A national public health laboratory service packs test kits and sorts racks of sample tubes in about forty buildings. The work is done by hand at benches, and staff are hard to find. The service will buy by open tender a four-axis SCARA robot arm that stands on the bench and swings in the level plane, with a tool shaft that lifts and turns. Bids are compared on price and on whether the service's own technicians can repair the arm where it stands.

The robot controller, with its drives and stop circuit, is bought separately. It supplies 200 V motor outputs, 900 W in all, and 24 V. The grippers exist already and clamp on a 20 mm h7 shaft. They need vacuum through the shaft, and air and signals at the outer arm.

If control is lost at full speed, the shoulder, elbow and lift must be caught mechanically without damage to their bearings. A part that is cheap and easy to reach may be spent. The load must not sink when the supply fails.

| Need | Target or limit |
|---|---|
| Volume | 1,200 a year |
| Reach; stroke | 700 mm; 200 mm |
| Payload | 6 kg; full speed with 3 kg |
| Shoulder | ±120°, 350°/s |
| Elbow | ±130°, 600°/s |
| Lift | 1,000 mm/s |
| Tool rotation | ±320°, 1,800°/s |
| Repeatability in the plane | ±0.03 mm |
| Mass | 25 kg at most |
| Space on the bench, with connectors | 340 × 220 mm at most |
| Height, shaft raised | 650 mm at most |
| Bench fixing | four M8 on a 150 mm square |
| Tool shaft | 35 mm free, 12 mm passage |
| Lines to the outer arm | air 2 × 6 mm and 2 × 4 mm, 0.6 MPa; one 9-pole signal socket |
| Surroundings | 5 to 40 °C, IP20 |
| Repair | every motor changed with the base bolted down |
| Standards | ISO 10218-1, IEC 60204-1 |
| Price aim, without controller | 8,000 euros |

The designer's answer:

**Two links and what swings them**

I split the 700 mm reach into 425 mm from shoulder to elbow and 275 mm from elbow to tool. The short outer arm keeps the load's pull on the elbow down. With the arm straight and loaded I estimate 6 kg m² about the shoulder.

The elbow can be driven from the base by a belt through the inner link, or by a motor at the joint. The belt keeps weight off the link. But ±0.03 mm at 275 mm, on a pulley of 40 mm radius, lets the belt give only 0.03 × 40 / 275 = 0.004 mm. I put the motor on the elbow axis and use a 50:1 strain wave unit at both joints. Each brings its own crossed roller bearing, so the links need only a bored seat and a bolt circle.

- Shoulder: size 25 and a 400 W servo. 3,500 rpm gives 420°/s. It has 48 N m rated and 127 N m peak; 127 / 6 = 21 rad/s², so full speed takes about 0.35 s.
- Elbow: size 20 and a 200 W servo. 6,000 rpm, the motor's limit, gives 720°/s, with 25 N m rated and 56 N m peak.

The elbow's hardest moment comes from the shoulder's swing. At 420°/s (7.33 rad/s), 6 kg pulls with 6 × 0.425 × 0.275 × 7.33² = 38 N m, and I estimate 27 N m more from the arm itself. That makes 65 N m, over the peak. With 3 kg it is 46 N m. The controller therefore slows both joints above 3 kg, which the brief allows.

**One shaft that lifts and turns**

A separate screw beside a splined shaft needs a travelling bridge between them. I use one hollow 20 mm shaft that carries a 20 mm lead screw groove and straight spline grooves, with a turning nut for each. Its 14 mm bore passes the vacuum. The spline nut sits lowest, next to the tool's side load. Its rotation alone would also lift the shaft, so the controller turns the screw nut with it.

The lift has a 150 W servo and a 36:54 belt. 1,100 mm/s is 3,300 rpm at the nut and 4,950 rpm at the motor. Its rated 190 N compares with 66 N for the load and shaft.

Rotation needs about 10:1, so that 1,800°/s falls at the motor's rated 3,000 rpm. A single 3 mm pitch belt from 16 teeth would need a 160-tooth wheel, 153 mm across, in an arm about 131 mm wide. Two belts do it: 16:80, then 18:36 at 5 mm pitch. The peak of 9 N m is 9 / 0.0286 = 314 N in the second belt, which may carry 420 N. At 160 N a span its slack side just stays taut. That tension puts about 470 N on the lower bearing of the intermediate shaft, for an estimated 34,000 h at a mean 500 rpm.

The load could turn the shaft down through a braked screw nut, so both small motors have brakes. The load gives 66 × 0.02 / 2π = 0.21 N m; the lift's brake holds 0.72 N m at its nut and the rotation's 4.8 N m. A button on the arm releases both. Shoulder and elbow move level and have no brakes.

**A shoulder motor that comes out downward**

The shoulder motor stands under its joint in the hollow base. That leaves room behind it for the terminal panel within the bench space. To change it with the base bolted down, I hang it on a turned adapter in a flange with a 63 mm bore, which passes the 62.1 mm wave generator. With the rear plate, panel and four screws out, the unit drops 60 mm. Its top then stands at 157 mm, under the base's head at 160.5 mm, and it is tilted past the flange's screw heads and out through the rear window. The other three motors lie under the tall cover.

**Stops that bend**

Elastic stops for a runaway would load the bearings too hard. At full speed the shoulder holds ½ × 6 × 7.33² = 160 J. Its stop is a 20 mm square mild steel finger behind the link's cover. It meets a solid sector of the motor flange 1° past the range, through a polyurethane pad. It bends about 8.5 mm at 21 kN at most, and the bearing bears 36 kN. The elbow has a 10 mm thick finger for 60 J, at about 16 kN against 22 kN. Both are renewed without opening the joint, the elbow's once the tall cover and the stand over the elbow motor are off. The lift stops on collars and buffers 2 mm beyond each end of its stroke.

**Castings, sheet and covers**

Price and volume settle the big pieces. An inner link cut from solid starts as 552 × 130 × 88 mm, which is 17 kg of aluminium; the finished link with its reducer halves is about 5 kg. At 1,200 a year casting dies pay. Base, inner link and outer arm chassis are gravity die cast in A356 and hardened to T6, then machined at their seats. Walls are 5 to 8 mm and faces have draft. The inner link is deep round the shoulder reducer and 42.5 mm beyond it, with diagonal ribs and a screwed cover below.

Plates are laser-cut, because their numbers don't carry press tools. The flange, adapter, housings and large pulleys are turned or milled from 6061-T6. The tall cover has to follow a leaning shape and a sleeve round the shaft, so it and the nose cover are moulded in PC-ABS. Motors, reducers, the shaft with its nuts, belts, bearings and fittings are bought.

**Thirteen lines past two joints**

Motor, brake, encoder, earth and user lines with four air tubes make a bundle 23 mm across. To lead it through the joints, I would need hollow reducers and motors set aside on belts, which works against the price. An outside conduit runs from the base to the elbow axis. A straight fitting there would leave only about 120 mm of bend radius under the height limit, so a 90° elbow turns on a ball bearing instead. Below it the bundle hangs in a slack coil with 0.44 m free. Elbow travel twists it 145 / 0.44 = 330° a metre, in cable made for 360.

The tool's air and signal sockets sit on a plate over the elbow. Base, panel, chassis and top plate each have their own earth lead; the rear and gland plates share one.

**Putting it together**

The shoulder reducer, flange, stop and link cover are joined on the bench and set on the base. The shoulder motor goes up from inside. Then follow the elbow reducer, chassis, elbow motor, spline nut, intermediate shaft and small motors. The quill is lowered through its belt with the screw nut in a dowelled carrier. The second rotation belt is tensioned first, by sliding the intermediate shaft's housing. The harness is coiled and tied before the tall cover closes. The rear plate is plugged while it stands 100 mm off.

**Check**

- Reach 700 mm: met. Stroke 200 mm: met as travel only. The shaft's end goes 54 mm below the bench's top, so the full stroke needs a riser under the base or work beyond the bench's edge. Which of them the service allows is still to be asked; a 54 mm riser leaves 650 − 568 − 54 = 28 mm of height for gripper and vacuum fitting.
- Payload 6 kg: met by calculation; at 350°/s the elbow needs 65 × (350 / 420)² = 45 N m of its 56 N m. Full speed with 3 kg: met by calculation for one joint at a time. If both swing the same way at 350 and 600°/s with the elbow square, the shoulder needs 46 / 7.33² × (2 × 6.1 × 10.5 + 10.5²) = 204 N m and has 127, so the controller must slow such moves. The brief doesn't allow that at 3 kg: either the service agrees, or the shoulder's reducer and motor grow, past the 900 W supply.
- Ranges: met, ±132°, ±145° and ±355°. Only software limits the tool's rotation.
- Speeds: met by gearing, 420, 720 and 2,000°/s and 1,100 mm/s. The elbow motor has no speed left above that.
- Repeatability: to be tested.
- Mass: estimated at 21 kg; to be weighed with the full harness.
- Bench space: met, 300 × 191 mm over caps and blanking plugs. Mated plugs aren't in the model yet; they must fit the 77 mm left behind the rear plate. The 14 mm motor cable has 44 mm of that behind its gland and needs a bend radius of about 4 × 14 = 56 mm, so if cable bends count, it needs an angled gland.
- Height: met, 568 mm with the shaft against its upper stop.
- Bench fixing: met, four 9 mm holes on a 150 mm square.
- Tool shaft: met, 40 mm free and a 14 mm bore. The rotary fitting that brings the vacuum to its top end is still to be added.
- Lines to the outer arm: met, air 2 × 6 mm and 2 × 4 mm for 0.6 MPa and a 9-pole socket. The bundle's twist is within a tenth of its limit, so it needs a life test.
- 5 to 40 °C and IP20: to be tested. The shaft has no bellows, so this is an arm for dry rooms.
- Runaway: to be tested. Shoulder and elbow spend a finger each time, and the lift's upward blow passes through the spline nut's bearing. It meets 4 mm of buffer, the downward one 6 mm at about 10 kN. The upward blow's force must first be worked out against that bearing's static rating, and its buffer thickened if it is over.
- Load held without supply: met by calculation.
- Motor changes: met by layout for the three in the outer arm. The shoulder's needs access from behind, and its tilt past the screw heads is to be tested.
- Supply: met, 900 W of motors at 200 V.
- Standards: to be tested.
- Volume: suits the casting dies and moulds. The chassis' heavy screw posts and nose may still hold shrinkage, so the first castings are cut open or X-rayed.
- Price: not costed; quotes against the 8,000 euros are needed before release. The castings, solid-shaft reducers, outside conduit and stock drives serve it.

design.py (build123d, millimetres) builds the pieces and their assembly, and ends with product, the parts list, where each made piece names the folder of its shop programs. Its other words: bodies: what moves as one, the first standing still; joins: how the copies of a body hold; joints: a tree, each at 0 in the pose drawn; stops: copies that meet at the end of a range; couples: gears, screws, belts and cables; cables: drawn only; order: each copy with the way it comes from, and how far; show: about six seconds of the product at work; stands: false if it is held, hung or bolted down; mounted: what a wall, door or bench holds; yearly: how many are made in a year; spec: the ratings, loads, sizes and flows of such a product; drives: what moves each axis; tools: tool points with their payload; unit: two parts of one bought reducer or screw; tolerances: datums, sizes and fits that matter, by piece. Part 1 of 5:

FILE: design.py
"""Four-axis SCARA robot: 700 mm reach, 200 mm stroke, 6 kg payload.

The base and the inner link are drawn about A1, the pieces of the outer arm about A2; heights count from the floor.
"""

import functools
import math
from bisect import bisect
from itertools import accumulate
from typing import NamedTuple

from build123d import *


def slope(degrees):
    return math.tan(math.radians(degrees))


def polar(r, degrees, x=0, y=0):
    return x + r * math.cos(math.radians(degrees)), y + r * math.sin(math.radians(degrees))


def bolt_circle(d, count, start=0, x=0):
    return [polar(d / 2, start + 360 * k / count, x) for k in range(count)]


def both_sides(*points):
    return [(x, side * y) for x, y in points for side in ((1, -1) if y else (1,))]


def level(z, points):
    return [(x, y, z) for x, y in points]


def upright(x, points):
    return [(x, y, z) for y, z in points]


def pulley_d(teeth):
    return teeth.count * teeth.form.pitch / math.pi - 2 * teeth.form.pitch_line


def belt_centres(length, small, large):
    """The distance between two pulleys that a belt of this length gives."""
    pitch = small.form.pitch
    b = length - (small.count + large.count) * pitch / 2
    return round((b + math.sqrt(b * b - 2 * ((large.count - small.count) * pitch / math.pi) ** 2)) / 4, 1)


class ToothForm(NamedTuple):
    """Catalogue sizes of a toothed belt, and of the groove for its tooth."""
    pitch: int
    pitch_line: float
    back: float
    depth: float
    root_r: float
    tip_r: float


class Teeth(NamedTuple):
    count: int
    form: ToothForm


class Holes(NamedTuple):
    """Like holes: their mouths, the way out of the metal, diameter and depth. Kinds: drill, tap, ream, flat (a counterbore), sink."""
    at: list
    out: tuple
    d: float
    depth: float
    kind: str = "drill"
    through: bool = False


class Reducer(NamedTuple):
    """Catalogue sizes of a hat-type strain wave unit; heights count from the circular spline's face."""
    spline_d: float
    teeth_d: float
    spline_t: float
    race_d: float
    outer_d: float
    hat_z: float
    height: float
    spline_circle: float
    outer_circle: float
    screw: int
    spline_seal: float
    hat_seal: float


class Motor(NamedTuple):
    """Catalogue sizes of a flange servo motor."""
    square: float
    length: float
    flange_t: float
    pilot_d: float
    pilot_h: float
    circle: float
    screw: int
    shaft_d: float
    shaft_l: float
    shoulder: float
    key: int


UP, DOWN, FORE, AFT, LEFT, RIGHT = (0, 0, 1), (0, 0, -1), (1, 0, 0), (-1, 0, 0), (0, 1, 0), (0, -1, 0)
PITCH = {2.5: 0.45, 3: 0.5, 4: 0.7, 5: 0.8, 6: 1, 8: 1.25}
CLEAR = {2.5: 2.9, 3: 3.4, 4: 4.5, 5: 5.5, 6: 6.6, 8: 9}
HEAD_D = {2.5: 4.5, 3: 5.5, 4: 7, 5: 8.5, 6: 10, 8: 13}
SINK_D = 6.8  # for ISO 10642 M3
LEAD_IN, PILOT_PLAY, BEARING_GRIP, BEARING_PLAY, HUB_GRIP = 0.5, 0.03, 0.01, 0.01, 0.03
STOCK, SPOT_FACE, CAST_DRAFT, CAST_FILLET = 1.5, 1, 2, 2

# Axes
LINK, ARM = 425, 275
A1_RANGE, A2_RANGE, A4_RANGE, STROKE, LIFT_LEFT = 132, 145, 355, 200, 48
OVERRUN, LIFT_OVERRUN = 1, 2  # degrees and mm from the end of a range to its buffer
LIFT_TRAVEL = [LIFT_LEFT - STROKE - LIFT_OVERRUN, LIFT_LEFT + LIFT_OVERRUN]

# Hard stops of A1 and A2: a mild steel finger meets a solid sector through a thin polyurethane pad
# The pads bear the drives' peak torque. A runaway at full speed bends the finger, which is then renewed without opening the joint.
# A1's finger takes 160 J over 8.5 mm, at 21 kN at most; A2's takes 60 J over 4.5 mm, at 16 kN. The crossed roller bearings bear 36 and 22 kN.
# Fingers and sectors sit on the links themselves and fit one way only, so the blow's torque passes no reducer screw.
FINGER_W, FINGER_PLAY, STOP_PAD, STOP_CORNER_R = 20, 0.5, (9, 2, 13), 3.1  # pad: width, thickness, height
STOP_HALF = FINGER_W / 2 + STOP_PAD[1]
A1_STOP_ANGLE, A2_STOP_ANGLE = (180 - end - OVERRUN for end in (A1_RANGE, A2_RANGE))  # the finger's angle to the sector's middle when they meet

# Bought drives
RATIO = 50
SIZE_25 = Reducer(85, 64, 14.5, 92, 110, 33, 36, 77, 102, 4, 66, 88)
SIZE_20 = Reducer(70, 51, 12, 75, 90, 28.5, 31, 62, 84, 3, 53, 72)
RING_SCREWS, SPLINE_SCREWS = (12, 15), (16, 11.25)  # count, first angle
SEAL_CORD, SEAL_GROOVE, SEAL_GROOVE_W, SEAL_LEAD_IN = 1.5, 1.15, 2, 0.3
MOTOR_400W = Motor(60, 112, 7, 50, 3, 70, 5, 14, 30, 8, 5)
MOTOR_200W = MOTOR_400W._replace(length=92)
ROLL_SERVO = Motor(40, 115, 5, 30, 2.5, 46, 4, 8, 25, 2.5, 0)  # both small motors have a brake: the quill stands only if both its nuts do
LIFT_SERVO = ROLL_SERVO._replace(key=3)
MOTOR_SEAL_D = MOTOR_400W.pilot_d + 2 * SEAL_GROOVE_W
MOTOR_GAP, SHAFT_FLAT = 18, 0.5
KEY_STANDS, KEYWAY_DEPTH = {2: 0.8, 3: 1.2, 5: 2}, {2: 1, 3: 1.4, 5: 2.3}  # DIN 6885, by width: over the shaft, into the hub
MOTOR_PLUG, POWER_PLUG_Z, ENCODER_PLUG_Z = (9, 12, 12), 38, 12  # from the motor's back end
GENERATOR_HUB_D, END_WASHER = 26, (20, 1.5)

# Base
BASE_TOP, DECK, BASE_RIM, BASE_REAR = 172.5, 154, 5, -165
BASE_WALL, REAR_WALL, HEAD_T, BASE_BLEND_R = 6, 8, 12, 70
BASE_ROWS = [(-STOCK, 95.5, 82.5), (13, 95, 82), (146, 67.8, 53)]  # height, radius of the cone, half width of the box
DECK_EDGE = [(146, 0), (149.4, 1.3), (151.7, 3), (153.3, 5.7), (DECK, 9.5)]  # height, inset
NECK_R, BASE_BORE = 64, 90
FLOOR_SQUARE, FLOOR_FRONT, FOOT_T, POCKET_R = 150, 47, 13, 10
FLOOR_BOLTS = both_sides((FLOOR_FRONT, FLOOR_SQUARE / 2), (FLOOR_FRONT - FLOOR_SQUARE, FLOOR_SQUARE / 2))
FEET, FOOT_INNER = [(18, 90), (-136, -73)], 46
FLOOR_HOLES = Holes(level(0, FLOOR_BOLTS), DOWN, CLEAR[8], FOOT_T, through=True)
FLOOR_SEATS = Holes(level(FOOT_T + SPOT_FACE, FLOOR_BOLTS), UP, 18, SPOT_FACE, "flat")
FLOOR_PIN_HOLES = Holes(level(0, [(33, 80), (-118, 74)]), DOWN, 5, 8, "ream")  # locating pins
SHEET_T, BOSS_R = 2, 5
BOTTOM_SEAT = BASE_RIM + SHEET_T
BOTTOM_TAPS = Holes(level(BOTTOM_SEAT, both_sides((82, 0), (0, 82), (-150, 68))), DOWN, 4, 10, "tap")
GLAND_X, DECK_SLOT_W, DECK_SLOT_END = -133, 43, -105  # the slot under the rear plate's tongue lets plate and harness come off together
DECK_TAPS = Holes(level(DECK, both_sides((-150, 28), (-96, 0))), UP, 4, BASE_WALL, "tap", True)
REAR_WINDOW = [(-55, 27), (55, 27), (47, 132), (-47, 132)]
REAR_TAPS = Holes(upright(BASE_REAR, [(39, 139), (-39, 139), (57, 16), (-57, 16), (0, 20)]), AFT, 4, REAR_WALL + 3.5, "tap", True)
REAR_FACE, REAR_PLAY = BASE_REAR - SHEET_T, 0.7
EARTH_TAPS = Holes(upright(REAR_FACE, [(73.5, 11), (-73.5, 11)]), AFT, 4, 10, "tap")
MASTER_X, POST_TOP, POST_R = -76.5, 167.5, 11
PIN_D, PIN_L, PIN_HEAD_D, PIN_HEAD_H, NOTCH = 5, 6, 8, 2.5, 0.6
BASE_PIN_HOLE = Holes([(MASTER_X, 0, POST_TOP)], UP, PIN_D, PIN_L + 1, "ream")

# Rear plate and what it carries; places are (y, z)
REAR_PLATE = [(67, 6), (45, 146)]
TONGUE_HALF, TONGUE_END, BEND_R = 34, -90, 4
REAR_AIR_6, REAR_AIR_4 = [(-37, 117), (-37, 92)], [(37, 117), (37, 92)]
PROBE_SOCKET, USER_SOCKET, REAR_DSUB, SOCKET_THREAD = (0, 129), (0, 100), (21, 106), 16
VENTS, VENT_D = [(44, 31 + 10 * k) for k in range(6)], 3
POWER_GLAND, DATA_GLAND = (8, 53), (-27, 53)
GLAND_PLATE_AT, GLAND_PLATE_SIZE, PLATE_EARTH = (-7.5, 53), (82, 54), (19, 32)
GLAND_WINDOW = (15.5, 18.5)  # radii round the two glands' nuts
GLAND_PLATE_SCREWS = [(GLAND_PLATE_AT[0] + y, GLAND_PLATE_AT[1] + z) for y in (-36, 36) for z in (-21, 21)]
AIR_THREAD, CONDUIT_THREAD, POWER_THREAD, DATA_THREAD = {6: 12, 4: 10}, 32, 25, 20
POWER_CABLE_D, DATA_CABLE_D = 14, 9
DSUB_PITCH, DSUB_SHELL, DSUB_CUT, DSUB_FLANGE_T = 25, (19.3, 10.7), (20, 11.4), 1  # IEC 60807-3, shell size E
CLINCH_D, STANDOFF_D = 5.4, 4.2

# The panel inside the base faces the rear window, and is unscrewed and taken out through it; places on it are (y, z)
PANEL_X, PANEL_T, PANEL_HALF, PANEL_TOP, PANEL_FOOT_END = -52, 3, 44, 130, -95
PANEL_FOOT_SCREWS, PANEL_EARTH = both_sides((-78, 36), (-87, 0)), (-35, 43)
BOARD_Z, BOARD_SIZE, BOARD_T, STANDOFF_L = 98, (76, 60), 1.6, 10
BOARD_HOLES = [(x, y) for x in (-33, 33) for y in (-25, 25)]
BOARD_X = PANEL_X + PANEL_T - STANDOFF_L
PANEL_STANDOFFS = [(-x, BOARD_Z + y) for x, y in BOARD_HOLES]
BOARD_PLUGS = {"A1": (21, 13), "A2": (21, 0), "A3": (21, -13), "A4": (-19, 13), "data": (-15, -2), "battery": (-30, -15), "user": (-17.5, -15), "probe": (-4, -15)}
BATTERY_Z, POWER_BLOCK_Z, EAR_Y, EAR_T = 55, 31, 33, 3
PANEL_TAPS = Holes(upright(PANEL_X, [(y, z) for z in (BATTERY_Z, POWER_BLOCK_Z) for y in (EAR_Y, -EAR_Y)]), AFT, 3, PANEL_T, "tap", True)

# A1 joint
# The motor hangs on an adapter and drops out with its wave generator, through the flange's bore and the rear window, while the robot stays bolted down.
# The reducer is drained and greased through the same bore.
A1_FACE, PILOT_H = 207, 3
ADAPTER_D, ADAPTER_T, ADAPTER_SPIGOT_H, ADAPTER_SEAL, ADAPTER_PLAY, FLANGE_BORE = 84, 10, 9, 60, 0.01, 63
ADAPTER_SPIGOT_D = FLANGE_BORE - ADAPTER_PLAY  # g6 in H7: it keeps the motor's shaft in line with the circular spline
A1_SEAT, FLANGE_UNDER = A1_FACE + SIZE_25.height, A1_FACE - MOTOR_GAP
A1_MOTOR_Z, ADAPTER_SEAL_Z = FLANGE_UNDER - ADAPTER_T, FLANGE_UNDER + ADAPTER_SPIGOT_H / 2
A1_RING = bolt_circle(SIZE_25.outer_circle, *RING_SCREWS)
FLANGE_D, FLANGE_ROOM_D, FLANGE_SPIGOT_H, FLANGE_TOP, FLANGE_NECK_R, TRACK_FLOOR = 114, 85, 4, A1_FACE + PILOT_H, 45, 195
FLANGE_TAPS = Holes(level(BASE_TOP, bolt_circle(102, 6, 30)), DOWN, 6, 15, "tap")
FLANGE_SPLINE_HOLES = Holes(level(FLANGE_UNDER, bolt_circle(SIZE_25.spline_circle, *SPLINE_SCREWS)), DOWN, CLEAR[4], MOTOR_GAP, through=True)
FLANGE_SPLINE_SEATS = Holes(FLANGE_SPLINE_HOLES.at, DOWN, 7.5, 6, "flat")
ADAPTER_SCREWS = both_sides(polar(37.5, 67.5), polar(37.5, 112.5))  # beside the motor, between the spline screws
FLANGE_ADAPTER_TAPS = Holes(level(FLANGE_UNDER, ADAPTER_SCREWS), DOWN, 4, 11.5, "tap")
ADAPTER_HOLES = Holes(level(A1_MOTOR_Z, ADAPTER_SCREWS), DOWN, CLEAR[4], ADAPTER_T, through=True)
ADAPTER_MOTOR_TAPS = Holes(level(A1_MOTOR_Z, bolt_circle(MOTOR_400W.circle, 4, 45)), DOWN, 5, ADAPTER_T, "tap", True)
BASE_FLANGE_HOLES = Holes(level(BASE_TOP, [p[:2] for p in FLANGE_TAPS.at]), UP, CLEAR[6], HEAD_T, through=True)
BASE_FLANGE_SEATS = Holes(level(BASE_TOP - HEAD_T - CAST_FILLET, [p[:2] for p in FLANGE_TAPS.at]), DOWN, 13, CAST_FILLET + SPOT_FACE, "flat")
FLANGE_DOWEL = (8, 16)  # lets the flange go on in one position only, and takes what of a blow on the stop the screws' friction doesn't: 12 kN
BASE_DOWEL_HOLE, FLANGE_DOWEL_HOLE = (Holes(level(BASE_TOP, [polar(51, 60)]), out, FLANGE_DOWEL[0], FLANGE_DOWEL[1] / 2 + spare, "ream") for out, spare in ((UP, 0), (DOWN, 1)))
BASE_EARTH_TAP = Holes([(-52, 0, BASE_TOP)], UP, 4, HEAD_T, "tap", True)

# Inner link
LINK_SKIRT, LINK_UNDER, LINK_PARTING, LINK_THIN, LINK_TOP, ELBOW_TOP = 173.5, 187, 208, 229.5, 261, 239.5
SHOULDER_R, ELBOW_R, LINK_EDGE_R, LINK_CHIN_R = 65, 62.5, 11, 22
LINK_STEP, LINK_STEP_R = (89, 187), 130
LINK_WALL, RIB_T, RIB_CORNER_R, COVER_T = 7, 5, 4, 3
SHOULDER_ROOM_R, ELBOW_ROOM_R, LINK_PILOT_H = 59.4, 56.5, 5
RIB_NODES = [(70 + 48 * k, 56 * (-1) ** k) for k in range(7)]
GATE_BOSS, GATE_BOSS_D = ((RIB_NODES[3][0] + RIB_NODES[4][0]) / 2, 0), 18
LINK_COVER_SEAT = LINK_UNDER + COVER_T + 0.5
# A1's stop finger lies behind the link cover, in notches of two bosses on the first ribs, and reaches through a window into the flange's track
A1_FINGER_X, A1_FINGER_TOP, FINGER_NOTCH_X, FINGER_WINDOW = (47, 150), TRACK_FLOOR + 1 + FINGER_W, (72, 162), (49.5, 50, 23)  # window: middle, diameter, height
FINGER_BOSSES = [((RIB_NODES[k][0] + RIB_NODES[k + 1][0]) / 2, width, half) for k, (width, half) in enumerate(((16, 20), (12, 16)))]
LINK_FINGER_TAPS = Holes([(x, 0, A1_FINGER_TOP) for x, _, _ in FINGER_BOSSES], DOWN, 4, 11.5, "tap")
A1_FINGER_HOLES = LINK_FINGER_TAPS._replace(at=[(x, y, z - FINGER_W) for x, y, z in LINK_FINGER_TAPS.at], d=CLEAR[4], depth=FINGER_W, kind="drill", through=True)
LINK_COVER_TAPS = Holes(level(LINK_COVER_SEAT, [(x, math.copysign(50, y)) for x, y in RIB_NODES]), DOWN, 3, 7, "tap")
A2_FACE = 231
A2_SEAT, A2_MOTOR_Z = A2_FACE - SIZE_20.height, A2_FACE + MOTOR_GAP
LINK_A1_TAPS = Holes(level(A1_SEAT, A1_RING), DOWN, 4, 10, "tap")
LINK_A2_TAPS = Holes(level(A2_SEAT, bolt_circle(SIZE_20.outer_circle, RING_SCREWS[0], 0, LINK)), UP, 3, 7, "tap")
LINK_DATUMS = Holes(level(LINK_UNDER, both_sides((LINK, 33))), DOWN, 12, 1, "flat")  # with the skirt, they carry the link while its elbow is machined
GREASE_TAPS = Holes(level(LINK_UNDER, both_sides((LINK, 20))), DOWN, 6, LINK_WALL, "tap", True)  # fill and drain
STOP_RIB_R, STOP_RIB_DRAFT, STOP_RIB_RELIEF_R = 48, 1.5, 7.5
LINK_POST_TOP, LINK_POST_R = 236, 8.5

# Mastering lugs, drawn from their seat outward
LUG_HALF, LUG_BACK, LUG_BACK_H, LUG_H, LUG_NOSE_X, LUG_NOSE_R, LUG_HOLE_X = 15, 5, 15.5, 11.5, 20, 6.5, 14
CARTRIDGE_D, CARTRIDGE_HEAD_D, SLIT_W = 8, 10, 1
LUG_SCREWS = [(10.5, 6), (-10.5, 6)]
LUG_HOLES = Holes(upright(LUG_BACK, LUG_SCREWS), FORE, CLEAR[3], LUG_BACK, through=True)
LUG_SEATS = Holes(upright(LUG_NOSE_X + LUG_NOSE_R, LUG_SCREWS), FORE, 6, LUG_NOSE_X + LUG_NOSE_R - LUG_BACK, "flat")
LUG_BORE = Holes([(LUG_HOLE_X, 0, LUG_H)], UP, CARTRIDGE_D, LUG_H, "tap", True)
LUG_CLAMP = (22, 6)
LUG_CLAMP_SEAT = Holes([(LUG_CLAMP[0], 8, LUG_CLAMP[1])], LEFT, 5, 4.5, "flat")
LUG_CLAMP_HOLE = Holes([(LUG_CLAMP[0], 3.5, LUG_CLAMP[1])], LEFT, CLEAR[2.5], 3)
LUG_CLAMP_TAP = Holes([(LUG_CLAMP[0], 0, LUG_CLAMP[1])], LEFT, 2.5, 7, "tap", True)
A1_LUG, A2_LUG = (MASTER_X + LUG_HOLE_X, 175.5), (-63.5, 244)
LINK_FLAT_TOP = A1_LUG[1] + LUG_BACK_H + 1
LINK_LUG_TAPS = Holes(upright(A1_LUG[0], [(y, A1_LUG[1] + z) for y, z in LUG_SCREWS]), AFT, 3, 6, "tap", True)
LINK_PIN_HOLE = Holes([(LINK + A2_LUG[0] - LUG_HOLE_X, 0, LINK_POST_TOP)], UP, PIN_D, PIN_L + 1, "ream")

# Belt drives: GT3 toothed belts
# A4's peak of 9 N m is 314 N in its second belt, which is allowed 420 N, and 118 N in its first, which is allowed 200 N.
# They are tensioned to 160 N and 60 N a span. That loads the idler's lower bearing with 470 N: 34,000 h at a mean 500 rpm.
FINE, COARSE, GROOVE_FLANK = ToothForm(3, 0.38, 1.2, 1.2, 0.88, 0.25), ToothForm(5, 0.57, 1.9, 2, 1.46, 0.45), 14
ROLL_MOTOR_TEETH, WHEEL_TEETH, PINION_TEETH, SPLINE_TEETH = Teeth(16, FINE), Teeth(80, FINE), Teeth(18, COARSE), Teeth(36, COARSE)
LIFT_MOTOR_TEETH, SCREW_TEETH = Teeth(36, FINE), Teeth(54, FINE)
ROLL_BELT_1, ROLL_BELT_2, LIFT_BELT, NARROW_BELT, WIDE_BELT = 384, 260, 366, 10, 15
IDLER_X = ARM - belt_centres(ROLL_BELT_2, PINION_TEETH, SPLINE_TEETH)
ROLL_MOTOR_X = IDLER_X - belt_centres(ROLL_BELT_1, ROLL_MOTOR_TEETH, WHEEL_TEETH)
LIFT_MOTOR_X = ARM - belt_centres(LIFT_BELT, LIFT_MOTOR_TEETH, SCREW_TEETH)
ROLL_BELT_2_Z, ROLL_BELT_1_Z, LIFT_BELT_Z, PULLEY_FLANGE_T, PULLEY_HUB_H = 227.5, 276, 297, 0.8, 7

# Quill: Ø20 h7 ball screw spline with a Ø14 bore, and its two nuts
QUILL_D, QUILL_BORE, QUILL_L, QUILL_END, LEAD, GROOVE_R = 20, 14, 420, 98, 20, 1.6
TOOL_FLAT_Z, TOOL_DIMPLE_D = 14, 4
NUT_D, NUT_FLANGE_D, NUT_FLANGE_T, NUT_BODY_H, NUT_CIRCLE = 48, 64, 6, 15, 56
SPLINE_NUT = dict(spigot_d=36, spigot_h=10, length=59, circle=30, teeth=SPLINE_TEETH)
SCREW_NUT = dict(spigot_d=39.5, spigot_h=11, length=45, circle=31, teeth=SCREW_TEETH)
SPLINE_NUT_Z, SCREW_NUT_Z, PULLEY_WEB, PULLEY_BORE = 230, 297, 6, 21
SCREW_PULLEY_SEATS = Holes(level(-PULLEY_WEB, bolt_circle(SCREW_NUT["circle"], 4)), DOWN, 8, 2.5, "flat")
COLLAR_D, LOWER_COLLAR_H, UPPER_COLLAR_H, LOWER_COLLAR_Z, COLLAR_SLIT, COLLAR_SCREW_X = 38, 18, 12, 138, 1.5, 13.2
UPPER_COLLAR_Z = QUILL_END + QUILL_L - UPPER_COLLAR_H
KEY_DIMPLE = 0.5  # in the quill, for the tip of the lower collar's key screw
COLLAR_KEY = Holes([(0, -COLLAR_D / 2, LOWER_COLLAR_H / 2)], RIGHT, 4, (COLLAR_D - QUILL_D) / 2 + KEY_DIMPLE, "tap", True)
# The upper collar bears on a wire ring (DIN 7993 A 20) in a groove of the quill, and shuts it in. An overrun downward with 6 kg (11 J) meets two buffers, 6 mm together,
# with about 10 kN: 210 MPa on the groove's flank
RING_WIRE, RING_GAP, RING_ROOM = 2, 3, (22.2, 3.5)  # the collar's counterbore: diameter, depth
RING_Z = QUILL_END + QUILL_L - RING_ROOM[1] + RING_WIRE / 2
QUILL_BUFFER_D, QUILL_BUFFER_T, LOWER_BUFFER_Z, BUFFER_T = 34, 2, LOWER_COLLAR_Z + LOWER_COLLAR_H + LIFT_TRAVEL[1], 4
LOWER_BUFFER_BORE = 26
PULLEY_RECESS_D, STOP_SLEEVE_H = 39, SPLINE_NUT_Z - PULLEY_WEB - LOWER_BUFFER_Z - BUFFER_T
STOP_SLEEVE_HOLES = Holes(level(0, bolt_circle(SPLINE_NUT["circle"], 4)), DOWN, CLEAR[4], STOP_SLEEVE_H, through=True)
STOP_SLEEVE_SEATS = Holes(STOP_SLEEVE_HOLES.at, DOWN, 7.5, 6.5, "flat")

# Outer arm chassis
ARM_UNDER, BELLY, CREASE, NOSE_CREASE, SEAM, NOSE_SEAM = 240.5, 246, 268, 263, 289, 232
ARM_REAR_R, ARM_NOSE_X, ARM_NOSE_R, ARM_SIDE_R, ARM_DRAFT, ARM_WALL = 63, 273, 53.5, 1500, 1.5, 5
BELLY_ROWS = [(CREASE, 0), (264, 1.9), (260, 5.2), (249, 16), (247, 19), (BELLY, 22.5)]  # height, inset
NOSE_TOP_X, NOSE_PLAN = 228, (222, 42, 272, 45, 170)
ARM_FLOOR, NOSE_CEILING, SPLINE_BOSS_R, MOTOR_PAD_R = 251, 244.5, 40, 43
NUT_SEAT = SPLINE_NUT_Z + SPLINE_NUT["spigot_h"] + NUT_FLANGE_T
NUT_BOSS_TOP, NUT_BOSS_R, NUT_SEAT_D, IDLER_SEAT, IDLER_HOLE_D, IDLER_SLOT = 260, 34, 65, 259, 35, 5
PLATE_SCREWS = both_sides((-17, 41), (17, 41))
CARRIER_SCREWS = both_sides((ARM - 22, 36), (ARM + 17, 34))
CARRIER_DOWEL, DOWEL_SLOT = (4, 14), 1  # the carrier takes one dowel in a hole and the other in a slot
ARM_DOWEL_HOLES = Holes(level(SEAM, both_sides((ARM - 3, 37.5))), UP, CARRIER_DOWEL[0], CARRIER_DOWEL[1] / 2, "ream")
CARRIER_DOWEL_HOLE = ARM_DOWEL_HOLES._replace(at=ARM_DOWEL_HOLES.at[:1], out=DOWN, depth=ARM_DOWEL_HOLES.depth + 1)
SUPPORT_SCREWS = both_sides((62, 41))
ARM_EARTH_TAPS = Holes(level(SEAM, both_sides((-36, 36))), UP, 4, 9, "tap")
ROLL_PLATE_TAPS, LIFT_PLATE_TAPS = (Holes(level(SEAM, [(at + x, y) for x, y in PLATE_SCREWS]), UP, 5, 13, "tap") for at in (ROLL_MOTOR_X, LIFT_MOTOR_X))
CARRIER_TAPS, SUPPORT_TAPS = (Holes(level(SEAM, points), UP, 5, 13, "tap") for points in (CARRIER_SCREWS, SUPPORT_SCREWS))
ARM_MOTOR_TAPS = Holes(level(A2_MOTOR_Z, bolt_circle(MOTOR_200W.circle, 4, 45)), UP, 5, 11, "tap")
ARM_SPLINE_HOLES = Holes(level(A2_MOTOR_Z, bolt_circle(SIZE_20.spline_circle, *SPLINE_SCREWS)), UP, CLEAR[3], MOTOR_GAP, through=True)
ARM_SPLINE_SEATS = Holes(ARM_SPLINE_HOLES.at, UP, 6, 8, "flat")
ARM_NUT_TAPS = Holes(level(NUT_SEAT, bolt_circle(NUT_CIRCLE, 6, 30, ARM)), DOWN, 4, NUT_BOSS_TOP - NUT_SEAT, "tap", True)
IDLER_CIRCLE = 54  # the screws are reached through the pulley's windows
IDLER_SCREWS = both_sides(polar(IDLER_CIRCLE / 2, 120), polar(IDLER_CIRCLE / 2, 60))
ARM_IDLER_TAPS = Holes(level(IDLER_SEAT, [(IDLER_X + x, y) for x, y in IDLER_SCREWS]), UP, 4, 8.5, "tap")
COVER_SCREWS, SCALLOP_R, SCALLOP_TOP = both_sides((39, 58.2), (188, 56.2), (320, 0)), 3.2, 266
ARM_COVER_HOLES = Holes(level(SEAM, COVER_SCREWS), UP, CLEAR[3], SEAM - SCALLOP_TOP, through=True)
NOSE_SCREWS = both_sides((313, 0), (248, 41.5), (185.5, 0))
ARM_NOSE_TAPS = Holes(level(NOSE_SEAM, NOSE_SCREWS), DOWN, 3, 8, "tap")
ARM_LUG_TAPS = Holes(upright(A2_LUG[0], [(y, A2_LUG[1] + z) for y, z in LUG_SCREWS]), AFT, 3, 6.5, "tap")
LUG_PAD_HALF = 17
# A2's stop finger hangs between two bosses ahead of the motor, and reaches through the floor into the link's cup
A2_FINGER_X, A2_FINGER_T, A2_FINGER_TIP, A2_FINGER_ROOT, A2_FINGER_SEAT, A2_FINGER_HEAD_H, A2_FINGER_HALVES = 48, 10, 224, 253, 261, 12, (17, 30)  # halves: shoulders, head
ARM_FINGER_TAPS = Holes(level(A2_FINGER_SEAT, both_sides((A2_FINGER_X, 24.5))), UP, 5, 14.5, "tap")
A2_FINGER_HOLES = Holes([(x, y, z + A2_FINGER_HEAD_H) for x, y, z in ARM_FINGER_TAPS.at], UP, CLEAR[5], A2_FINGER_HEAD_H, through=True)
FINGER_BOSS_W, FINGER_WAY = 13, (13, 29)
BELLY_PLATE_X, BELLY_PLATE_SIZE, BELLY_PLATE_R, BELLY_SEAT, BELLY_WINDOW, BELLY_PAD_TOP = 135, (60, 52), 6, 248, (34, 28), 255
ARM_BELLY_TAPS = Holes(level(BELLY_SEAT, both_sides((BELLY_PLATE_X - 23.5, 19.5), (BELLY_PLATE_X + 23.5, 19.5))), DOWN, 3, BELLY_PAD_TOP - BELLY_SEAT, "tap", True)

# Quill mastering bracket, drawn with x along its cartridge, away from the quill
BRACKET_ANGLE = 135
EYE_Z, EYE_D, EYE_X, STEM_X, STEM_W = 189, 13, (29.5, 38.5), (34.5, 38.5), 9
BRACKET_FOOT_X, BRACKET_FOOT_END, BRACKET_FOOT_T = (33.5, 43.5), 20.5, 6
CRANK_Z, STEM_ROOT_X = (215, 219), 39.5  # inside the nose cover the stem steps out round the belt
BRACKET_HOLES = Holes(level(NUT_SEAT - BRACKET_FOOT_T, [(37.5, 9.5), (37.5, 16.5)]), DOWN, CLEAR[3], BRACKET_FOOT_T, through=True)
BRACKET_BORE = Holes([(EYE_X[1], 0, EYE_Z)], FORE, CARTRIDGE_D, EYE_X[1] - EYE_X[0], "tap", True)
BRACKET_PLACE = Pos(ARM) * Rot(0, 0, BRACKET_ANGLE)
ARM_BRACKET_TAPS = Holes([(*tuple((BRACKET_PLACE * Pos(p)).position)[:2], NUT_SEAT) for p in BRACKET_HOLES.at], DOWN, 3, 7, "tap")
BRACKET_SEAT_W, BRACKET_SEAT_Y = 13, (-4, 20)

# Inside the outer arm
SPACER_L, SPACER_AF, SPACER_STUD, MOTOR_PLATE_T, MOTOR_PLATE_SIZE, TENSION_SLOT = 25, 10, 10, 4, (54, 96), 4
CARRIER_Z, CARRIER_T, CARRIER_R, CARRIER_EAR_R = SCREW_NUT_Z + SCREW_NUT["spigot_h"] + NUT_FLANGE_T, 12, 35, 7
CARRIER_ROOM_D, CARRIER_GAP, CARRIER_NECK_D, CARRIER_TOP = 66, 57, 54, UPPER_COLLAR_Z - QUILL_BUFFER_T + LIFT_TRAVEL[0] - BUFFER_T
CARRIER_BORES = [(NUT_D, CARRIER_Z + NUT_BODY_H + 1), (41, SCREW_NUT_Z + SCREW_NUT["length"] + 0.5), (QUILL_D + 2, CARRIER_TOP)]  # diameter, upper end
CARRIER_NUT_TAPS = Holes(level(CARRIER_Z, bolt_circle(NUT_CIRCLE, 6, 30, ARM)), DOWN, 4, 8, "tap")
CARRIER_HOLES = Holes(level(SEAM, CARRIER_SCREWS), DOWN, CLEAR[5], CARRIER_Z + CARRIER_T - SEAM, through=True)
MOTOR_PLATE_TAPS = Holes(level(MOTOR_PLATE_T, bolt_circle(ROLL_SERVO.circle, 4, 45)), UP, 4, MOTOR_PLATE_T, "tap", True)
IDLER_BEARING, IDLER_BEARINGS_Z = (10, 26, 8), (240, ROLL_BELT_1_Z - 4)  # bearing 6000: k5 on the shaft, H7 in the housing; the upper lies in the first belt's plane
IDLER_D, IDLER_ENDS, IDLER_FLANGE, IDLER_CLIP = 32, (238.5, 283), (42, 58), (27.2, 1.3)  # groove for DIN 472 26
IDLER_LIP_D, IDLER_FLANGE_T, IDLER_SLOT_W = IDLER_BEARING[1] - 4, 5, 5
WHEEL_RIM_Z, WHEEL_RIM_BORE, WHEEL_WEB_Z, WHEEL_WEB_T, WHEEL_HUB_D, WHEEL_HUB_H = ROLL_BELT_1_Z - NARROW_BELT / 2 - 1, 66, IDLER_ENDS[1] + 1, 4, 20, 22
SHAFT_END_D, SHAFT_COLLAR_D, SHAFT_ENDS = 8, 13, (219, WHEEL_WEB_Z + WHEEL_HUB_H)
KEY_W, KEY_L, KEYS_Z = 2, 14, (ROLL_BELT_2_Z + 0.5, WHEEL_WEB_Z + WHEEL_HUB_H / 2)

# Covers
COVER_TOP, COVER_WALL, SLEEVE_TOP, SLEEVE_D, SLEEVE_BLEND_R, MOULD_DRAFT = 460, 2.8, 421, 46, 6, 0.7
COVER_ROWS = [  # height, rear tip, front tip, inset of the sides, length and fullness of the front end
    (SEAM, -63, 326.5, 0, 53.5, 2), (305, -62.5, 325.5, 0.5, 53, 2.05), (325, -61.5, 320, 1.5, 50, 2.2), (345, -60, 309.5, 3, 45, 2.6),
    (365, -58, 295, 4.5, 42, 3), (385, -56, 276.5, 7, 40, 3.4), (405, -53.5, 254, 10, 40, 3.6), (425, -50, 226, 13, 42, 3.6),
    (440, -46, 201, 16.5, 44, 3.6), (450, -42, 180, 20, 44, 3.6), (456, -37.5, 162, 23.5, 42, 3.8), (459, -34, 149, 27, 38, 4), (COVER_TOP, -31, 141, 29.5, 34, 4.4)]
WINDOW_R, WINDOW_HALF, WINDOW_END = 28, 24.5, 123
TOP_SCREWS = both_sides((20, 29.5), (129, 21))
# The cover's five threads are closed brass hexagons, bonded into keyed channels: a moulded boss closed all round would be an undercut, or a lump behind the show face.
# Each screw draws its insert down onto the chassis, so the bond (165 mm2, 500 N) bears only the cover's own 0.5 kg
INSERT_AF, INSERT_L, INSERT_PLAY, COVER_BOSS_R, COVER_BOSS_H, BOSS_OPENING = 5, 12, 0.25, 4.3, 112, 90
NOSE_UNDER, NOSE_WALL, NOSE_EDGE_R, NOSE_LEDGE, NOSE_POCKET_R, SPOUT, SPOUT_D, SPOUT_BORE = 215, 2.4, 8, 229, 4.2, 204, 46, 42
NOSE_POCKET_L, NOSE_POCKET_FLARE, SPOUT_TICK = 12, 3, (1, 0.5)  # the tick that A4 is set by: width, depth
NOSE_WINDOW = (37.5, 1.4, 21, 16, 1.5, 20)  # middle, size, corner and angle, as the bracket lies

# Top plate, its support and the swivel
TOP_PLATE_Z, TOP_PLATE_T, TOP_PLATE_HALF, TOP_PLATE_END, TOP_HOLE_D = 456, 3, 33.5, 135, 38
TOP_AIR_6, TOP_AIR_4 = [(99, 16), (76, -0.5)], [(77, 16.5), (58, 16.5)]
LAMP, LAMP_THREAD, BUTTON, BUTTON_THREAD, TOP_DSUB, TOP_EARTH = (104, -8), 22, (77, -17), 10, (57, -8), (115, 17)
SUPPORT_T, SUPPORT_X, SUPPORT_FOOT_END, SUPPORT_HALF, SUPPORT_WAIST_Z = 3, 46, 69, (49, 30), 380
BUNDLE_HOLE, BUNDLE_HOLE_D, BRACKET_CIRCLE = (-20, 357), CONDUIT_THREAD + 0.5, 48  # in the web: (y, z)
SUPPORT_TOP = TOP_PLATE_Z - TOP_PLATE_T
SUPPORT_HEAD_SCREWS = both_sides((33, 18))
SUPPORT_TIE_TAPS = Holes(upright(SUPPORT_X, [(BUNDLE_HOLE[0] + y, BUNDLE_HOLE[1] + z) for y, z in bolt_circle(BRACKET_CIRCLE, 4, 45)]), AFT, 3, SUPPORT_T, "tap", True)
BRAKE_BLOCK_Z = 328
SUPPORT_BLOCK_TAPS = Holes(upright(SUPPORT_X + SUPPORT_T, [(y, BRAKE_BLOCK_Z) for y in (EAR_Y, -EAR_Y)]), FORE, 3, SUPPORT_T, "tap", True)
TOP_PLATE_TAPS = Holes(level(TOP_PLATE_Z, TOP_SCREWS + [(TOP_DSUB[0], TOP_DSUB[1] + s * DSUB_PITCH / 2) for s in (1, -1)]), UP, 3, TOP_PLATE_T, "tap", True)
SWIVEL_D, SWIVEL_NECK_D, SWIVEL_CONE_Z, SWIVEL_TOP, SWIVEL_BEARING = 54, 46, 467, 472.5, (30, 42, 7)  # bearing 6806
SWIVEL_TAPS = Holes(level(TOP_PLATE_Z, bolt_circle(48, 4, 45)), DOWN, 3, 9, "tap")
SPINDLE_HEAD_D, SPINDLE_HEAD = 45, (473, 481)
SPINDLE_NECK_D, SPINDLE_BORE, SPINDLE_END, SPINDLE_CLIP, SPINDLE_FLATS = 36.6, 27, 452, (28.6, 1.6), 41  # groove to DIN 471 for 30
BUNDLE_BORE, LINER_FLANGE, LINER_MOUTH_R, LINER_PLAY, LINER_BARB = 25, (35, 4), 3.5, 0.1, 0.3  # flange: diameter, thickness
CONDUIT_PITCH, ELBOW_STUB = 1.5, 10
SPINDLE_LOCK = Holes([(SPINDLE_FLATS / 2, 0, sum(SPINDLE_HEAD) / 2)], FORE, 4, (SPINDLE_FLATS - CONDUIT_THREAD) / 2, "tap", True)
ELBOW_BEND_R, ELBOW_NECK, ELBOW_TUBE_D, ELBOW_SOCKET_D, ELBOW_FOOT_H, ELBOW_REACH, CONDUIT_D = 46, 34, 29, 43, 9, 87, 34
CONDUIT_RIB_D, CONDUIT_RIB_PITCH = 3.5, 5.5
ELBOW_FLAT = [(-8, ELBOW_FOOT_H), (5, ELBOW_FOOT_H), (-2, ELBOW_FOOT_H + 17), (-14, ELBOW_FOOT_H + 17)]  # in (x, z)
ELBOW_Z = SPINDLE_HEAD[1] + ELBOW_FOOT_H + ELBOW_NECK

# The bundle in the conduit: each line's place and diameter
LANES = list(zip(bolt_circle(17.2, 9) + bolt_circle(6, 2, 20) + bolt_circle(6.6, 2, 110), (5, 4, 4, 5.5, 4.5, 5.5, 6, 5.5, 6, 4.5, 4.5, 3, 3)))
BUNDLE_R = 11.7

# The bundle is tied to a bracket under the base's gland, and to another on the back of the support's web
TIE_PLATE, TIE_BEND_R, TIE_TAB_X, TIE_TAB_W, TIE_TAB_L, TIE_Z, TIE_NOTCH = 42, 2, 23.5, 16, 54, -46, 2
TIE_W, TIE_T = 7.6, 1.8

# The tag on the conduit, and its two ties
TAG, TAG_X, TAG_Z, TAG_SLOPE, TAG_TIES, TAG_TIE_D, TAG_TIE_HEAD = (17, 42, 1), -121, 242, 72, 25, 2.5, 5


# Sketches and features that many pieces share

def section(*points, x=0, y=0):
    """Half a section through an upright axis, from (radius, height) points."""
    return Face(Wire.make_polygon([(x + r, y, z) for r, z in points]))


def turn(*points, x=0, y=0, mode=Mode.ADD):
    revolve(section(*points, x=x, y=y), Axis((x, y, 0), UP), mode=mode)


def cones(points, r0, z0, r1, z1, mode=Mode.ADD):
    """Upright bosses or cored holes, of radius r0 at z0 and r1 at z1."""
    add([Solid.revolve(section((0, z0), (r0, z0), (r1, z1), (0, z1), x=x, y=y), 360, Axis((x, y, 0), UP)) for x, y in points], mode=mode)


def bosses(points, r, z_free, z_root, mode=Mode.ADD):
    """Cast bosses or cored holes of radius r at their free end, with draft."""
    cones(points, r, z_free, r + abs(z_free - z_root) * slope(CAST_DRAFT), z_root, mode)

def drill(*sets):
    """Cuts sets of holes. A blind thread has its tap drill three pitches deeper."""
    for holes in sets:
        r, depth = holes.d / 2, holes.depth
        above = 1 if holes.through else 0
        profile = [(0, above), (r, above), (r, -depth - above), (0, -depth - above)]
        if holes.kind == "sink":
            profile[1:2] = [(SINK_D / 2, above), (SINK_D / 2, 0), (r, r - SINK_D / 2)]
        elif holes.kind == "tap" and not holes.through:
            core, end = r - PITCH[holes.d] / 2, depth + 3 * PITCH[holes.d]
            profile[3:] = [(core, -depth), (core, -end), (0, -end - core * slope(20))]
        elif holes.kind == "ream" and not holes.through:
            profile[3:] = [(r - 0.1, -depth), (r - 0.1, -depth - 1), (0, -depth - 1 - r * slope(20))]
        tool = Solid.revolve(section(*profile), 360, Axis.Z)
        add([place * tool for place in seats(holes)], mode=Mode.SUBTRACT)


def seats(holes, above=0):
    """Where the screws of these holes bear, so far above their mouths."""
    return [Location(Plane(Vector(p) + Vector(holes.out) * above, z_dir=holes.out)) for p in holes.at]


def cut_beyond(z, way, x=0, size=(1200, 400)):
    """Faces the piece off at this height."""
    with Locations((x, 0, z + way * 10)):
        Box(*size, 20, mode=Mode.SUBTRACT)


def pilot(d, z_mouth, z_floor, x=0, lead_in=LEAD_IN):
    """A bored seat with its lead-in."""
    way = math.copysign(1, z_floor - z_mouth)
    turn((0, z_mouth), (d / 2 + lead_in, z_mouth), (d / 2, z_mouth + way * lead_in), (d / 2, z_floor), (0, z_floor), x=x, mode=Mode.SUBTRACT)


def blend(r, size, z, way, x):
    """A hollow blend round a boss of radius r, where it leaves the face at z."""
    with BuildSketch(Plane.XZ) as profile:
        with BuildLine():
            Polyline((x + r, z + way * size), (x, z + way * size), (x, z - way), (x + r + size, z - way), (x + r + size, z - way * 0.3))
            SagittaArc((x + r + size, z - way * 0.3), (x + r, z + way * size), way * size / 4)
        make_face()
    revolve(profile.sketch, Axis((x, 0, 0), UP))


def side_centre(x0, r0, x1, r1, side_r):
    a, b = side_r - r0, side_r - r1
    along = (a * a - b * b + (x1 - x0) ** 2) / (2 * (x1 - x0))
    return x0 + along, -math.sqrt(a * a - along * along)


def egg(z, x0, r0, x1, r1, side_r=None):
    """Two circles on the x axis, joined by tangent lines or arcs."""
    if side_r:
        cx, cy = side_centre(x0, r0, x1, r1, side_r)
        a0, a1 = (math.degrees(math.atan2(-cy, x - cx)) for x in (x0, x1))
    else:
        a0 = a1 = math.degrees(math.acos((r0 - r1) / (x1 - x0)))
    p, q = polar(r0, a0, x0), polar(r1, a1, x1)

    def at(point, side=1):
        return Vector(point[0], side * point[1], z)

    def flank(side):
        if side_r:
            return Edge.make_three_point_arc(at(p, side), at(polar(side_r, (a0 + a1) / 2, cx, cy), side), at(q, side))
        return Edge.make_line(at(p, side), at(q, side))

    return Face(Wire([Edge.make_three_point_arc(at(p), at((x0 - r0, 0)), at(p, -1)), flank(-1),
                      Edge.make_three_point_arc(at(q, -1), at((x1 + r1, 0)), at(q)), flank(1)]))


def flat(z, x, y, width, height, r, angle=0):
    """A level rectangle with round corners."""
    with BuildSketch(Plane.XY.offset(z)) as sketch:
        with Locations((x, y)):
            RectangleRounded(width, height, r, rotation=angle)
    return sketch.sketch.face()


def slot(z, a, b, width):
    with BuildSketch(Plane.XY.offset(z)) as sketch:
        middle = ((a[0] + b[0]) / 2, (a[1] + b[1]) / 2)
        SlotCenterPoint(middle, b, width)
    return sketch.sketch.face()


def sector(r, angle, back=0, bore=0):
    """A slice of a disc or ring about +x; its flanks lie so far inside the radii at this angle to each side."""
    tip = back / math.sin(math.radians(angle))
    with BuildSketch() as sketch:
        Polygon((tip, 0), polar(2 * r, -angle, tip), polar(2 * r, angle, tip), align=None)
        Circle(r, mode=Mode.INTERSECT)
        if bore:
            Circle(bore, mode=Mode.SUBTRACT)
    return sketch.sketch.face()


def hexagon(z, across, height, corner=0.5):
    """A hexagon with its corners turned off."""
    r = across / math.sqrt(3)
    prism = Solid.extrude(Face(Wire.make_polygon(level(z, bolt_circle(2 * r, 6)))), (0, 0, height))
    add(prism & Solid.revolve(section((0, z), (r - corner, z), (r + 0.1, z + corner), (r + 0.1, z + height - corner), (r - corner, z + height), (0, z + height)), 360, Axis.Z))


def punch(points, d):
    """Round holes in the sketch that is being drawn."""
    with Locations(*points):
        Circle(d / 2, mode=Mode.SUBTRACT)


def plan_of(holes):
    return [p[:2] for p in holes.at]


# Base

def base_plan(z, r, half, rear=BASE_REAR, corner_r=0):
    """The cone in front, blended into the box behind."""
    x = -math.sqrt((r + BASE_BLEND_R) ** 2 - (half + BASE_BLEND_R) ** 2)
    angle = math.degrees(math.atan2(half + BASE_BLEND_R, x))
    start, middle = polar(r, angle), polar(BASE_BLEND_R, (angle - 270) / 2, x, half + BASE_BLEND_R)
    with BuildSketch(Plane.XY.offset(z)) as plan:
        with BuildLine():
            ThreePointArc(start, (r, 0), (start[0], -start[1]))
            for side in (1, -1):
                ThreePointArc((start[0], side * start[1]), (middle[0], side * middle[1]), (x, side * half))
                Line((x, side * half), (rear, side * half))
            Line((rear, half), (rear, -half))
        make_face()
        if corner_r:
            fillet(plan.vertices().group_by(Axis.X)[0], corner_r)
    return plan.sketch.face()


def rear_rim():
    """The rim on each side of the sunken rear plate, in (y, z)."""
    (half0, z0), (half1, z1) = REAR_PLATE
    lean = (half1 - half0) / (z1 - z0)
    inner = [(half0 + REAR_PLAY + (z - z0) * lean, z) for z in (BASE_ROWS[-1][0], BASE_ROWS[0][0])]
    with BuildSketch() as rim:
        Polygon(*((half, z) for z, _, half in BASE_ROWS), *inner, align=None)
        mirror(about=Plane.YZ)
    return rim.sketch


@functools.cache
def base_outside():
    z, r, half = BASE_ROWS[-1]
    top = BASE_TOP + STOCK
    with BuildPart() as outside:
        loft([base_plan(*row) for row in BASE_ROWS], ruled=True)
        loft([base_plan(height, r - inset, half - inset, BASE_REAR + 0.7 * inset) for height, inset in DECK_EDGE])
        with BuildSketch(Plane.XZ):
            with BuildLine():
                Polyline((r, z), (0, z), (0, top), (NECK_R, top))
                SagittaArc((NECK_R, top), (r, z), -0.45)
            make_face()
        revolve(axis=Axis.Z)
        blend(47, 7, DECK, 1, -19)
        extrude(slot(POST_TOP + STOCK, (MASTER_X - 5, 0), (-NECK_R + 4, 0), POST_R + 2), POST_TOP + STOCK - DECK + 2, dir=DOWN, taper=-CAST_DRAFT)
        cones(FLOOR_BOLTS, POCKET_R, FOOT_T + SPOT_FACE, POCKET_R + 2.5, 130, Mode.SUBTRACT)
        extrude(Plane.YZ.offset(BASE_REAR) * rear_rim(), SHEET_T, dir=AFT)
        sill = REAR_WINDOW[-1][1] - 1
        extrude(flat(sill, REAR_FACE, 0, 2 * (DECK_SLOT_END - REAR_FACE), DECK_SLOT_W, 8), DECK + 1 - sill, dir=UP, taper=-CAST_DRAFT, mode=Mode.SUBTRACT)
    return outside.part


@functools.cache
def base_room():
    """Walls, bosses and cored holes inside the base."""
    rear, ceiling = BASE_REAR + REAR_WALL, DECK - BASE_WALL
    (_, r0, half0), (z1, r1, half1), (_, r2, half2) = BASE_ROWS
    with BuildPart() as room:
        loft([base_plan(z, r - wall, half - wall, back, CAST_FILLET) for z, r, half, wall, back in (
            (-3, r0, half0, BASE_WALL - 0.2, rear - 0.5), (z1, r1, half1, BASE_WALL, rear), (ceiling - 3, r2, half2, BASE_WALL, rear + 3), (ceiling, r2, half2, BASE_WALL + 3, rear + 3.3))], ruled=True)
        cones([(0, 0)], 60.5, ceiling - 6, 58.5, BASE_TOP - HEAD_T)
        fillet(room.edges().group_by(Axis.Z)[-1], CAST_FILLET)
        bosses([(0, 0)], BASE_BORE / 2 - STOCK - 0.6, BASE_TOP + 3, ceiling)
        cones(FLOOR_BOLTS, POCKET_R + 5, -4, POCKET_R + 9, 140, Mode.SUBTRACT)
        for x, y in plan_of(FLOOR_PIN_HOLES):
            extrude(slot(-4, (x, y), (x, y + 15), 2 * BOSS_R), 90, dir=UP, taper=-CAST_DRAFT, mode=Mode.SUBTRACT)
        for x, y in plan_of(BOTTOM_TAPS):
            dx, dy = (math.copysign(10, v) if v else 0 for v in (x, y))
            boss = flat(BOTTOM_SEAT - STOCK, x + dx, y + dy, 2 * (BOSS_R + abs(dx)), 2 * (BOSS_R + abs(dy)), BOSS_R - 0.5)
            extrude(boss, 125, dir=UP, taper=-CAST_DRAFT, mode=Mode.SUBTRACT)
    return room.part


@functools.cache
def base_window():
    with BuildPart() as window:
        with BuildSketch(Plane.YZ.offset(BASE_REAR)) as outline:
            Polygon(*REAR_WINDOW, align=None)
            fillet(outline.vertices(), 4)
        extrude(amount=REAR_WALL + 8, taper=CAST_DRAFT)
    return window.part


def make_base():
    with BuildPart() as base:
        add(base_outside())
        add([base_room(), base_window()], mode=Mode.SUBTRACT)
        cut_beyond(0, -1)
        with BuildSketch():
            Rectangle(400, 300)
            for x0, x1 in FEET:
                with Locations(*both_sides(((x0 + x1) / 2, FOOT_INNER + 30))):
                    Rectangle(x1 - x0, 60, mode=Mode.SUBTRACT)
        extrude(amount=BASE_RIM, mode=Mode.SUBTRACT)
        extrude(bottom_outline(-0.7), BOTTOM_SEAT, dir=UP, mode=Mode.SUBTRACT)
        cut_beyond(BASE_TOP, 1)
        cones([(MASTER_X - 2, 0)], 10, POST_TOP, 10, BASE_TOP + 1, Mode.SUBTRACT)
        pilot(BASE_BORE, BASE_TOP, BASE_TOP - HEAD_T - 1)
        drill(FLOOR_HOLES, FLOOR_SEATS, FLOOR_PIN_HOLES, BOTTOM_TAPS, BASE_FLANGE_HOLES, BASE_FLANGE_SEATS, DECK_TAPS, BASE_PIN_HOLE, BASE_DOWEL_HOLE, BASE_EARTH_TAP, REAR_TAPS, EARTH_TAPS)
    return base.part


def bottom_outline(inset=0):
    _, r, half = BASE_ROWS[1]
    with BuildSketch() as outline:
        add(base_plan(0, r - BASE_WALL - 1.5, half - BASE_WALL - 1.5, BASE_REAR + REAR_WALL + 1.5))
        punch(FLOOR_BOLTS + [(x - 12, y) for x, y in FLOOR_BOLTS], 2 * POCKET_R + 16)
        offset(amount=-6)
        offset(amount=6 - inset)
    return outline.face()


def bottom_blank():
    with BuildSketch() as blank:
        add(bottom_outline())
        punch(plan_of(BOTTOM_TAPS), CLEAR[4])
        punch(PANEL_FOOT_SCREWS, CLINCH_D)
    return blank.face()


def make_bottom_plate():
    with BuildPart() as plate:
        extrude(bottom_blank(), SHEET_T, dir=UP)
    return plate.part


REAR_DSUB_HOLES = Holes(upright(REAR_FACE, [(REAR_DSUB[0], REAR_DSUB[1] + s * DSUB_PITCH / 2) for s in (1, -1)]), AFT, CLEAR[3], SHEET_T, through=True)


def rear_face():
    """The rear plate's upright face up to its bend, in (y, z)."""
    (half0, z0), (half1, z1) = REAR_PLATE
    with BuildSketch() as face:
        Polygon((-half0, z0), (half0, z0), (half1, z1), (TONGUE_HALF, z1), (TONGUE_HALF, DECK - BEND_R), (-TONGUE_HALF, DECK - BEND_R), (-TONGUE_HALF, z1), (-half1, z1), align=None)
        fillet([v for v in face.vertices() if abs(v.X) > TONGUE_HALF + 1], 5)
        punch([p[1:] for p in REAR_TAPS.at] + [PLATE_EARTH], CLEAR[4])
        punch(REAR_AIR_6, AIR_THREAD[6] + 0.3)
        punch(REAR_AIR_4, AIR_THREAD[4] + 0.3)
        punch([PROBE_SOCKET, USER_SOCKET], SOCKET_THREAD + 0.3)
        punch(VENTS, VENT_D)
        punch(GLAND_PLATE_SCREWS, CLINCH_D)
        with Locations(REAR_DSUB):
            RectangleRounded(*DSUB_CUT, 2, rotation=90, mode=Mode.SUBTRACT)
        add(Pos(0, POWER_GLAND[1]) * egg(0, DATA_GLAND[0], GLAND_WINDOW[0], POWER_GLAND[0], GLAND_WINDOW[1]), mode=Mode.SUBTRACT)
    return face.face()


def rear_tongue():
    """The part of the rear plate that lies on the deck, in (x, y)."""
    start = BASE_REAR + BEND_R
    with BuildSketch() as tongue:
        with Locations((start, 0)):
            Rectangle(TONGUE_END - start, 2 * TONGUE_HALF, align=(Align.MIN, Align.CENTER))
        fillet(tongue.vertices().group_by(Axis.X)[-1], TONGUE_HALF - 2)
        punch(plan_of(DECK_TAPS), CLEAR[4])
        punch([(GLAND_X, 0)], CONDUIT_THREAD + 0.5)
    return tongue.face()


def bend(x, z, r, t, start, half):
    """A quarter bend about (x, z), across the width of a sheet."""
    with BuildSketch(Plane.XZ) as quarter:
        with BuildLine():
            inner, outer = (CenterArc((x, z), radius, start, 90) for radius in (r, r + t))
            Line(inner @ 0, outer @ 0)
            Line(inner @ 1, outer @ 1)
        make_face()
    extrude(quarter.sketch, half, both=True)


def make_rear_plate():
    with BuildPart() as plate:
        extrude(Plane.YZ.offset(REAR_FACE) * rear_face(), SHEET_T, dir=FORE)
        bend(BASE_REAR + BEND_R, DECK - BEND_R, BEND_R, SHEET_T, 90, TONGUE_HALF)
        extrude(Pos(0, 0, DECK) * rear_tongue(), SHEET_T, dir=UP)
        drill(REAR_DSUB_HOLES)
    return plate.part


def gland_blank():
    with BuildSketch() as blank:
        with Locations(GLAND_PLATE_AT):
            RectangleRounded(*GLAND_PLATE_SIZE, 4)
        punch(GLAND_PLATE_SCREWS + [PLATE_EARTH], CLEAR[4])
        punch([POWER_GLAND], POWER_THREAD + 0.4)
        punch([DATA_GLAND], DATA_THREAD + 0.4)
    return blank.face()


def make_gland_plate():
    with BuildPart() as plate:
        extrude(gland_blank(), SHEET_T, dir=UP)
    return plate.part


def panel_faces():
    """The panel's foot in (x, y) and its upright in (y, z), each up to the bend."""
    x, z = PANEL_X - BEND_R, BOTTOM_SEAT + PANEL_T + BEND_R
    with BuildSketch() as foot:
        with Locations((x, 0)):
            Rectangle(x - PANEL_FOOT_END, 2 * PANEL_HALF, align=(Align.MAX, Align.CENTER))
        fillet(foot.vertices().group_by(Axis.X)[0], 5)
        punch(PANEL_FOOT_SCREWS, CLEAR[4])
    with BuildSketch() as web:
        with Locations((0, z)):
            Rectangle(2 * PANEL_HALF, PANEL_TOP - z, align=(Align.CENTER, Align.MIN))
        fillet(web.vertices().group_by(Axis.Y)[-1], 5)
        punch(PANEL_STANDOFFS, STANDOFF_D)
        punch([PANEL_EARTH], CLINCH_D)
    return foot.face(), web.face()


def make_board_panel():
    foot, web = panel_faces()
    with BuildPart() as panel:
        extrude(Pos(0, 0, BOTTOM_SEAT) * foot, PANEL_T, dir=UP)
        bend(PANEL_X - BEND_R, BOTTOM_SEAT + PANEL_T + BEND_R, BEND_R, PANEL_T, 270, PANEL_HALF)
        extrude(Plane.YZ.offset(PANEL_X) * web, PANEL_T, dir=FORE)
        drill(PANEL_TAPS)
    return panel.part


def tie_faces():
    """The tie bracket's plate in (x, y) and its tab in (y, z), each up to the bend."""
    with BuildSketch() as plate:
        RectangleRounded(TIE_PLATE, TIE_PLATE, 3)
        Rectangle(TIE_TAB_X - TIE_BEND_R, TIE_TAB_W, align=(Align.MIN, Align.CENTER))
        punch([(0, 0)], BUNDLE_HOLE_D)
        punch(bolt_circle(BRACKET_CIRCLE, 4, 45), CLEAR[3])
    with BuildSketch() as tab:
        with Locations((0, -TIE_TAB_L)):
            Rectangle(TIE_TAB_W, TIE_TAB_L - SHEET_T - TIE_BEND_R, align=(Align.CENTER, Align.MIN))
        fillet(tab.vertices().group_by(Axis.Y)[0], 2)
        with Locations((-TIE_TAB_W / 2, TIE_Z), (TIE_TAB_W / 2, TIE_Z)):
            RectangleRounded(2 * TIE_NOTCH, TIE_W + 1.4, 0.6, mode=Mode.SUBTRACT)
    return plate.face(), tab.face()


def make_tie_bracket():
    plate, tab = tie_faces()
    with BuildPart() as bracket:
        extrude(plate, SHEET_T, dir=DOWN)
        bend(TIE_TAB_X - TIE_BEND_R, -SHEET_T - TIE_BEND_R, TIE_BEND_R, SHEET_T, 0, TIE_TAB_W / 2)
        extrude(Plane.YZ.offset(TIE_TAB_X) * tab, SHEET_T, dir=FORE)
    return bracket.part


def make_encoder_board():
    with BuildPart() as board:
        with BuildSketch():
            RectangleRounded(*BOARD_SIZE, 2)
            punch(BOARD_HOLES, 3.2)
        extrude(amount=BOARD_T)
    return board.part


# A1 joint

def flange_profile():
    r, c, spigot, end = FLANGE_D / 2, LEAD_IN, (BASE_BORE - PILOT_PLAY) / 2, BASE_TOP - FLANGE_SPIGOT_H
    room, bore, spline = FLANGE_ROOM_D / 2, FLANGE_BORE / 2, SIZE_25.spline_d / 2
    return [(room + c, end), (spigot - c, end), (spigot, end + c), (spigot, BASE_TOP), (r - c, BASE_TOP), (r, BASE_TOP + c), (r, FLANGE_TOP - c), (r - c, FLANGE_TOP),
            (spline + c, FLANGE_TOP), (spline, FLANGE_TOP - c), (spline, A1_FACE), (bore, A1_FACE), (bore, FLANGE_UNDER + 3 * c), (bore + c, FLANGE_UNDER), (room, FLANGE_UNDER), (room, end + c)]
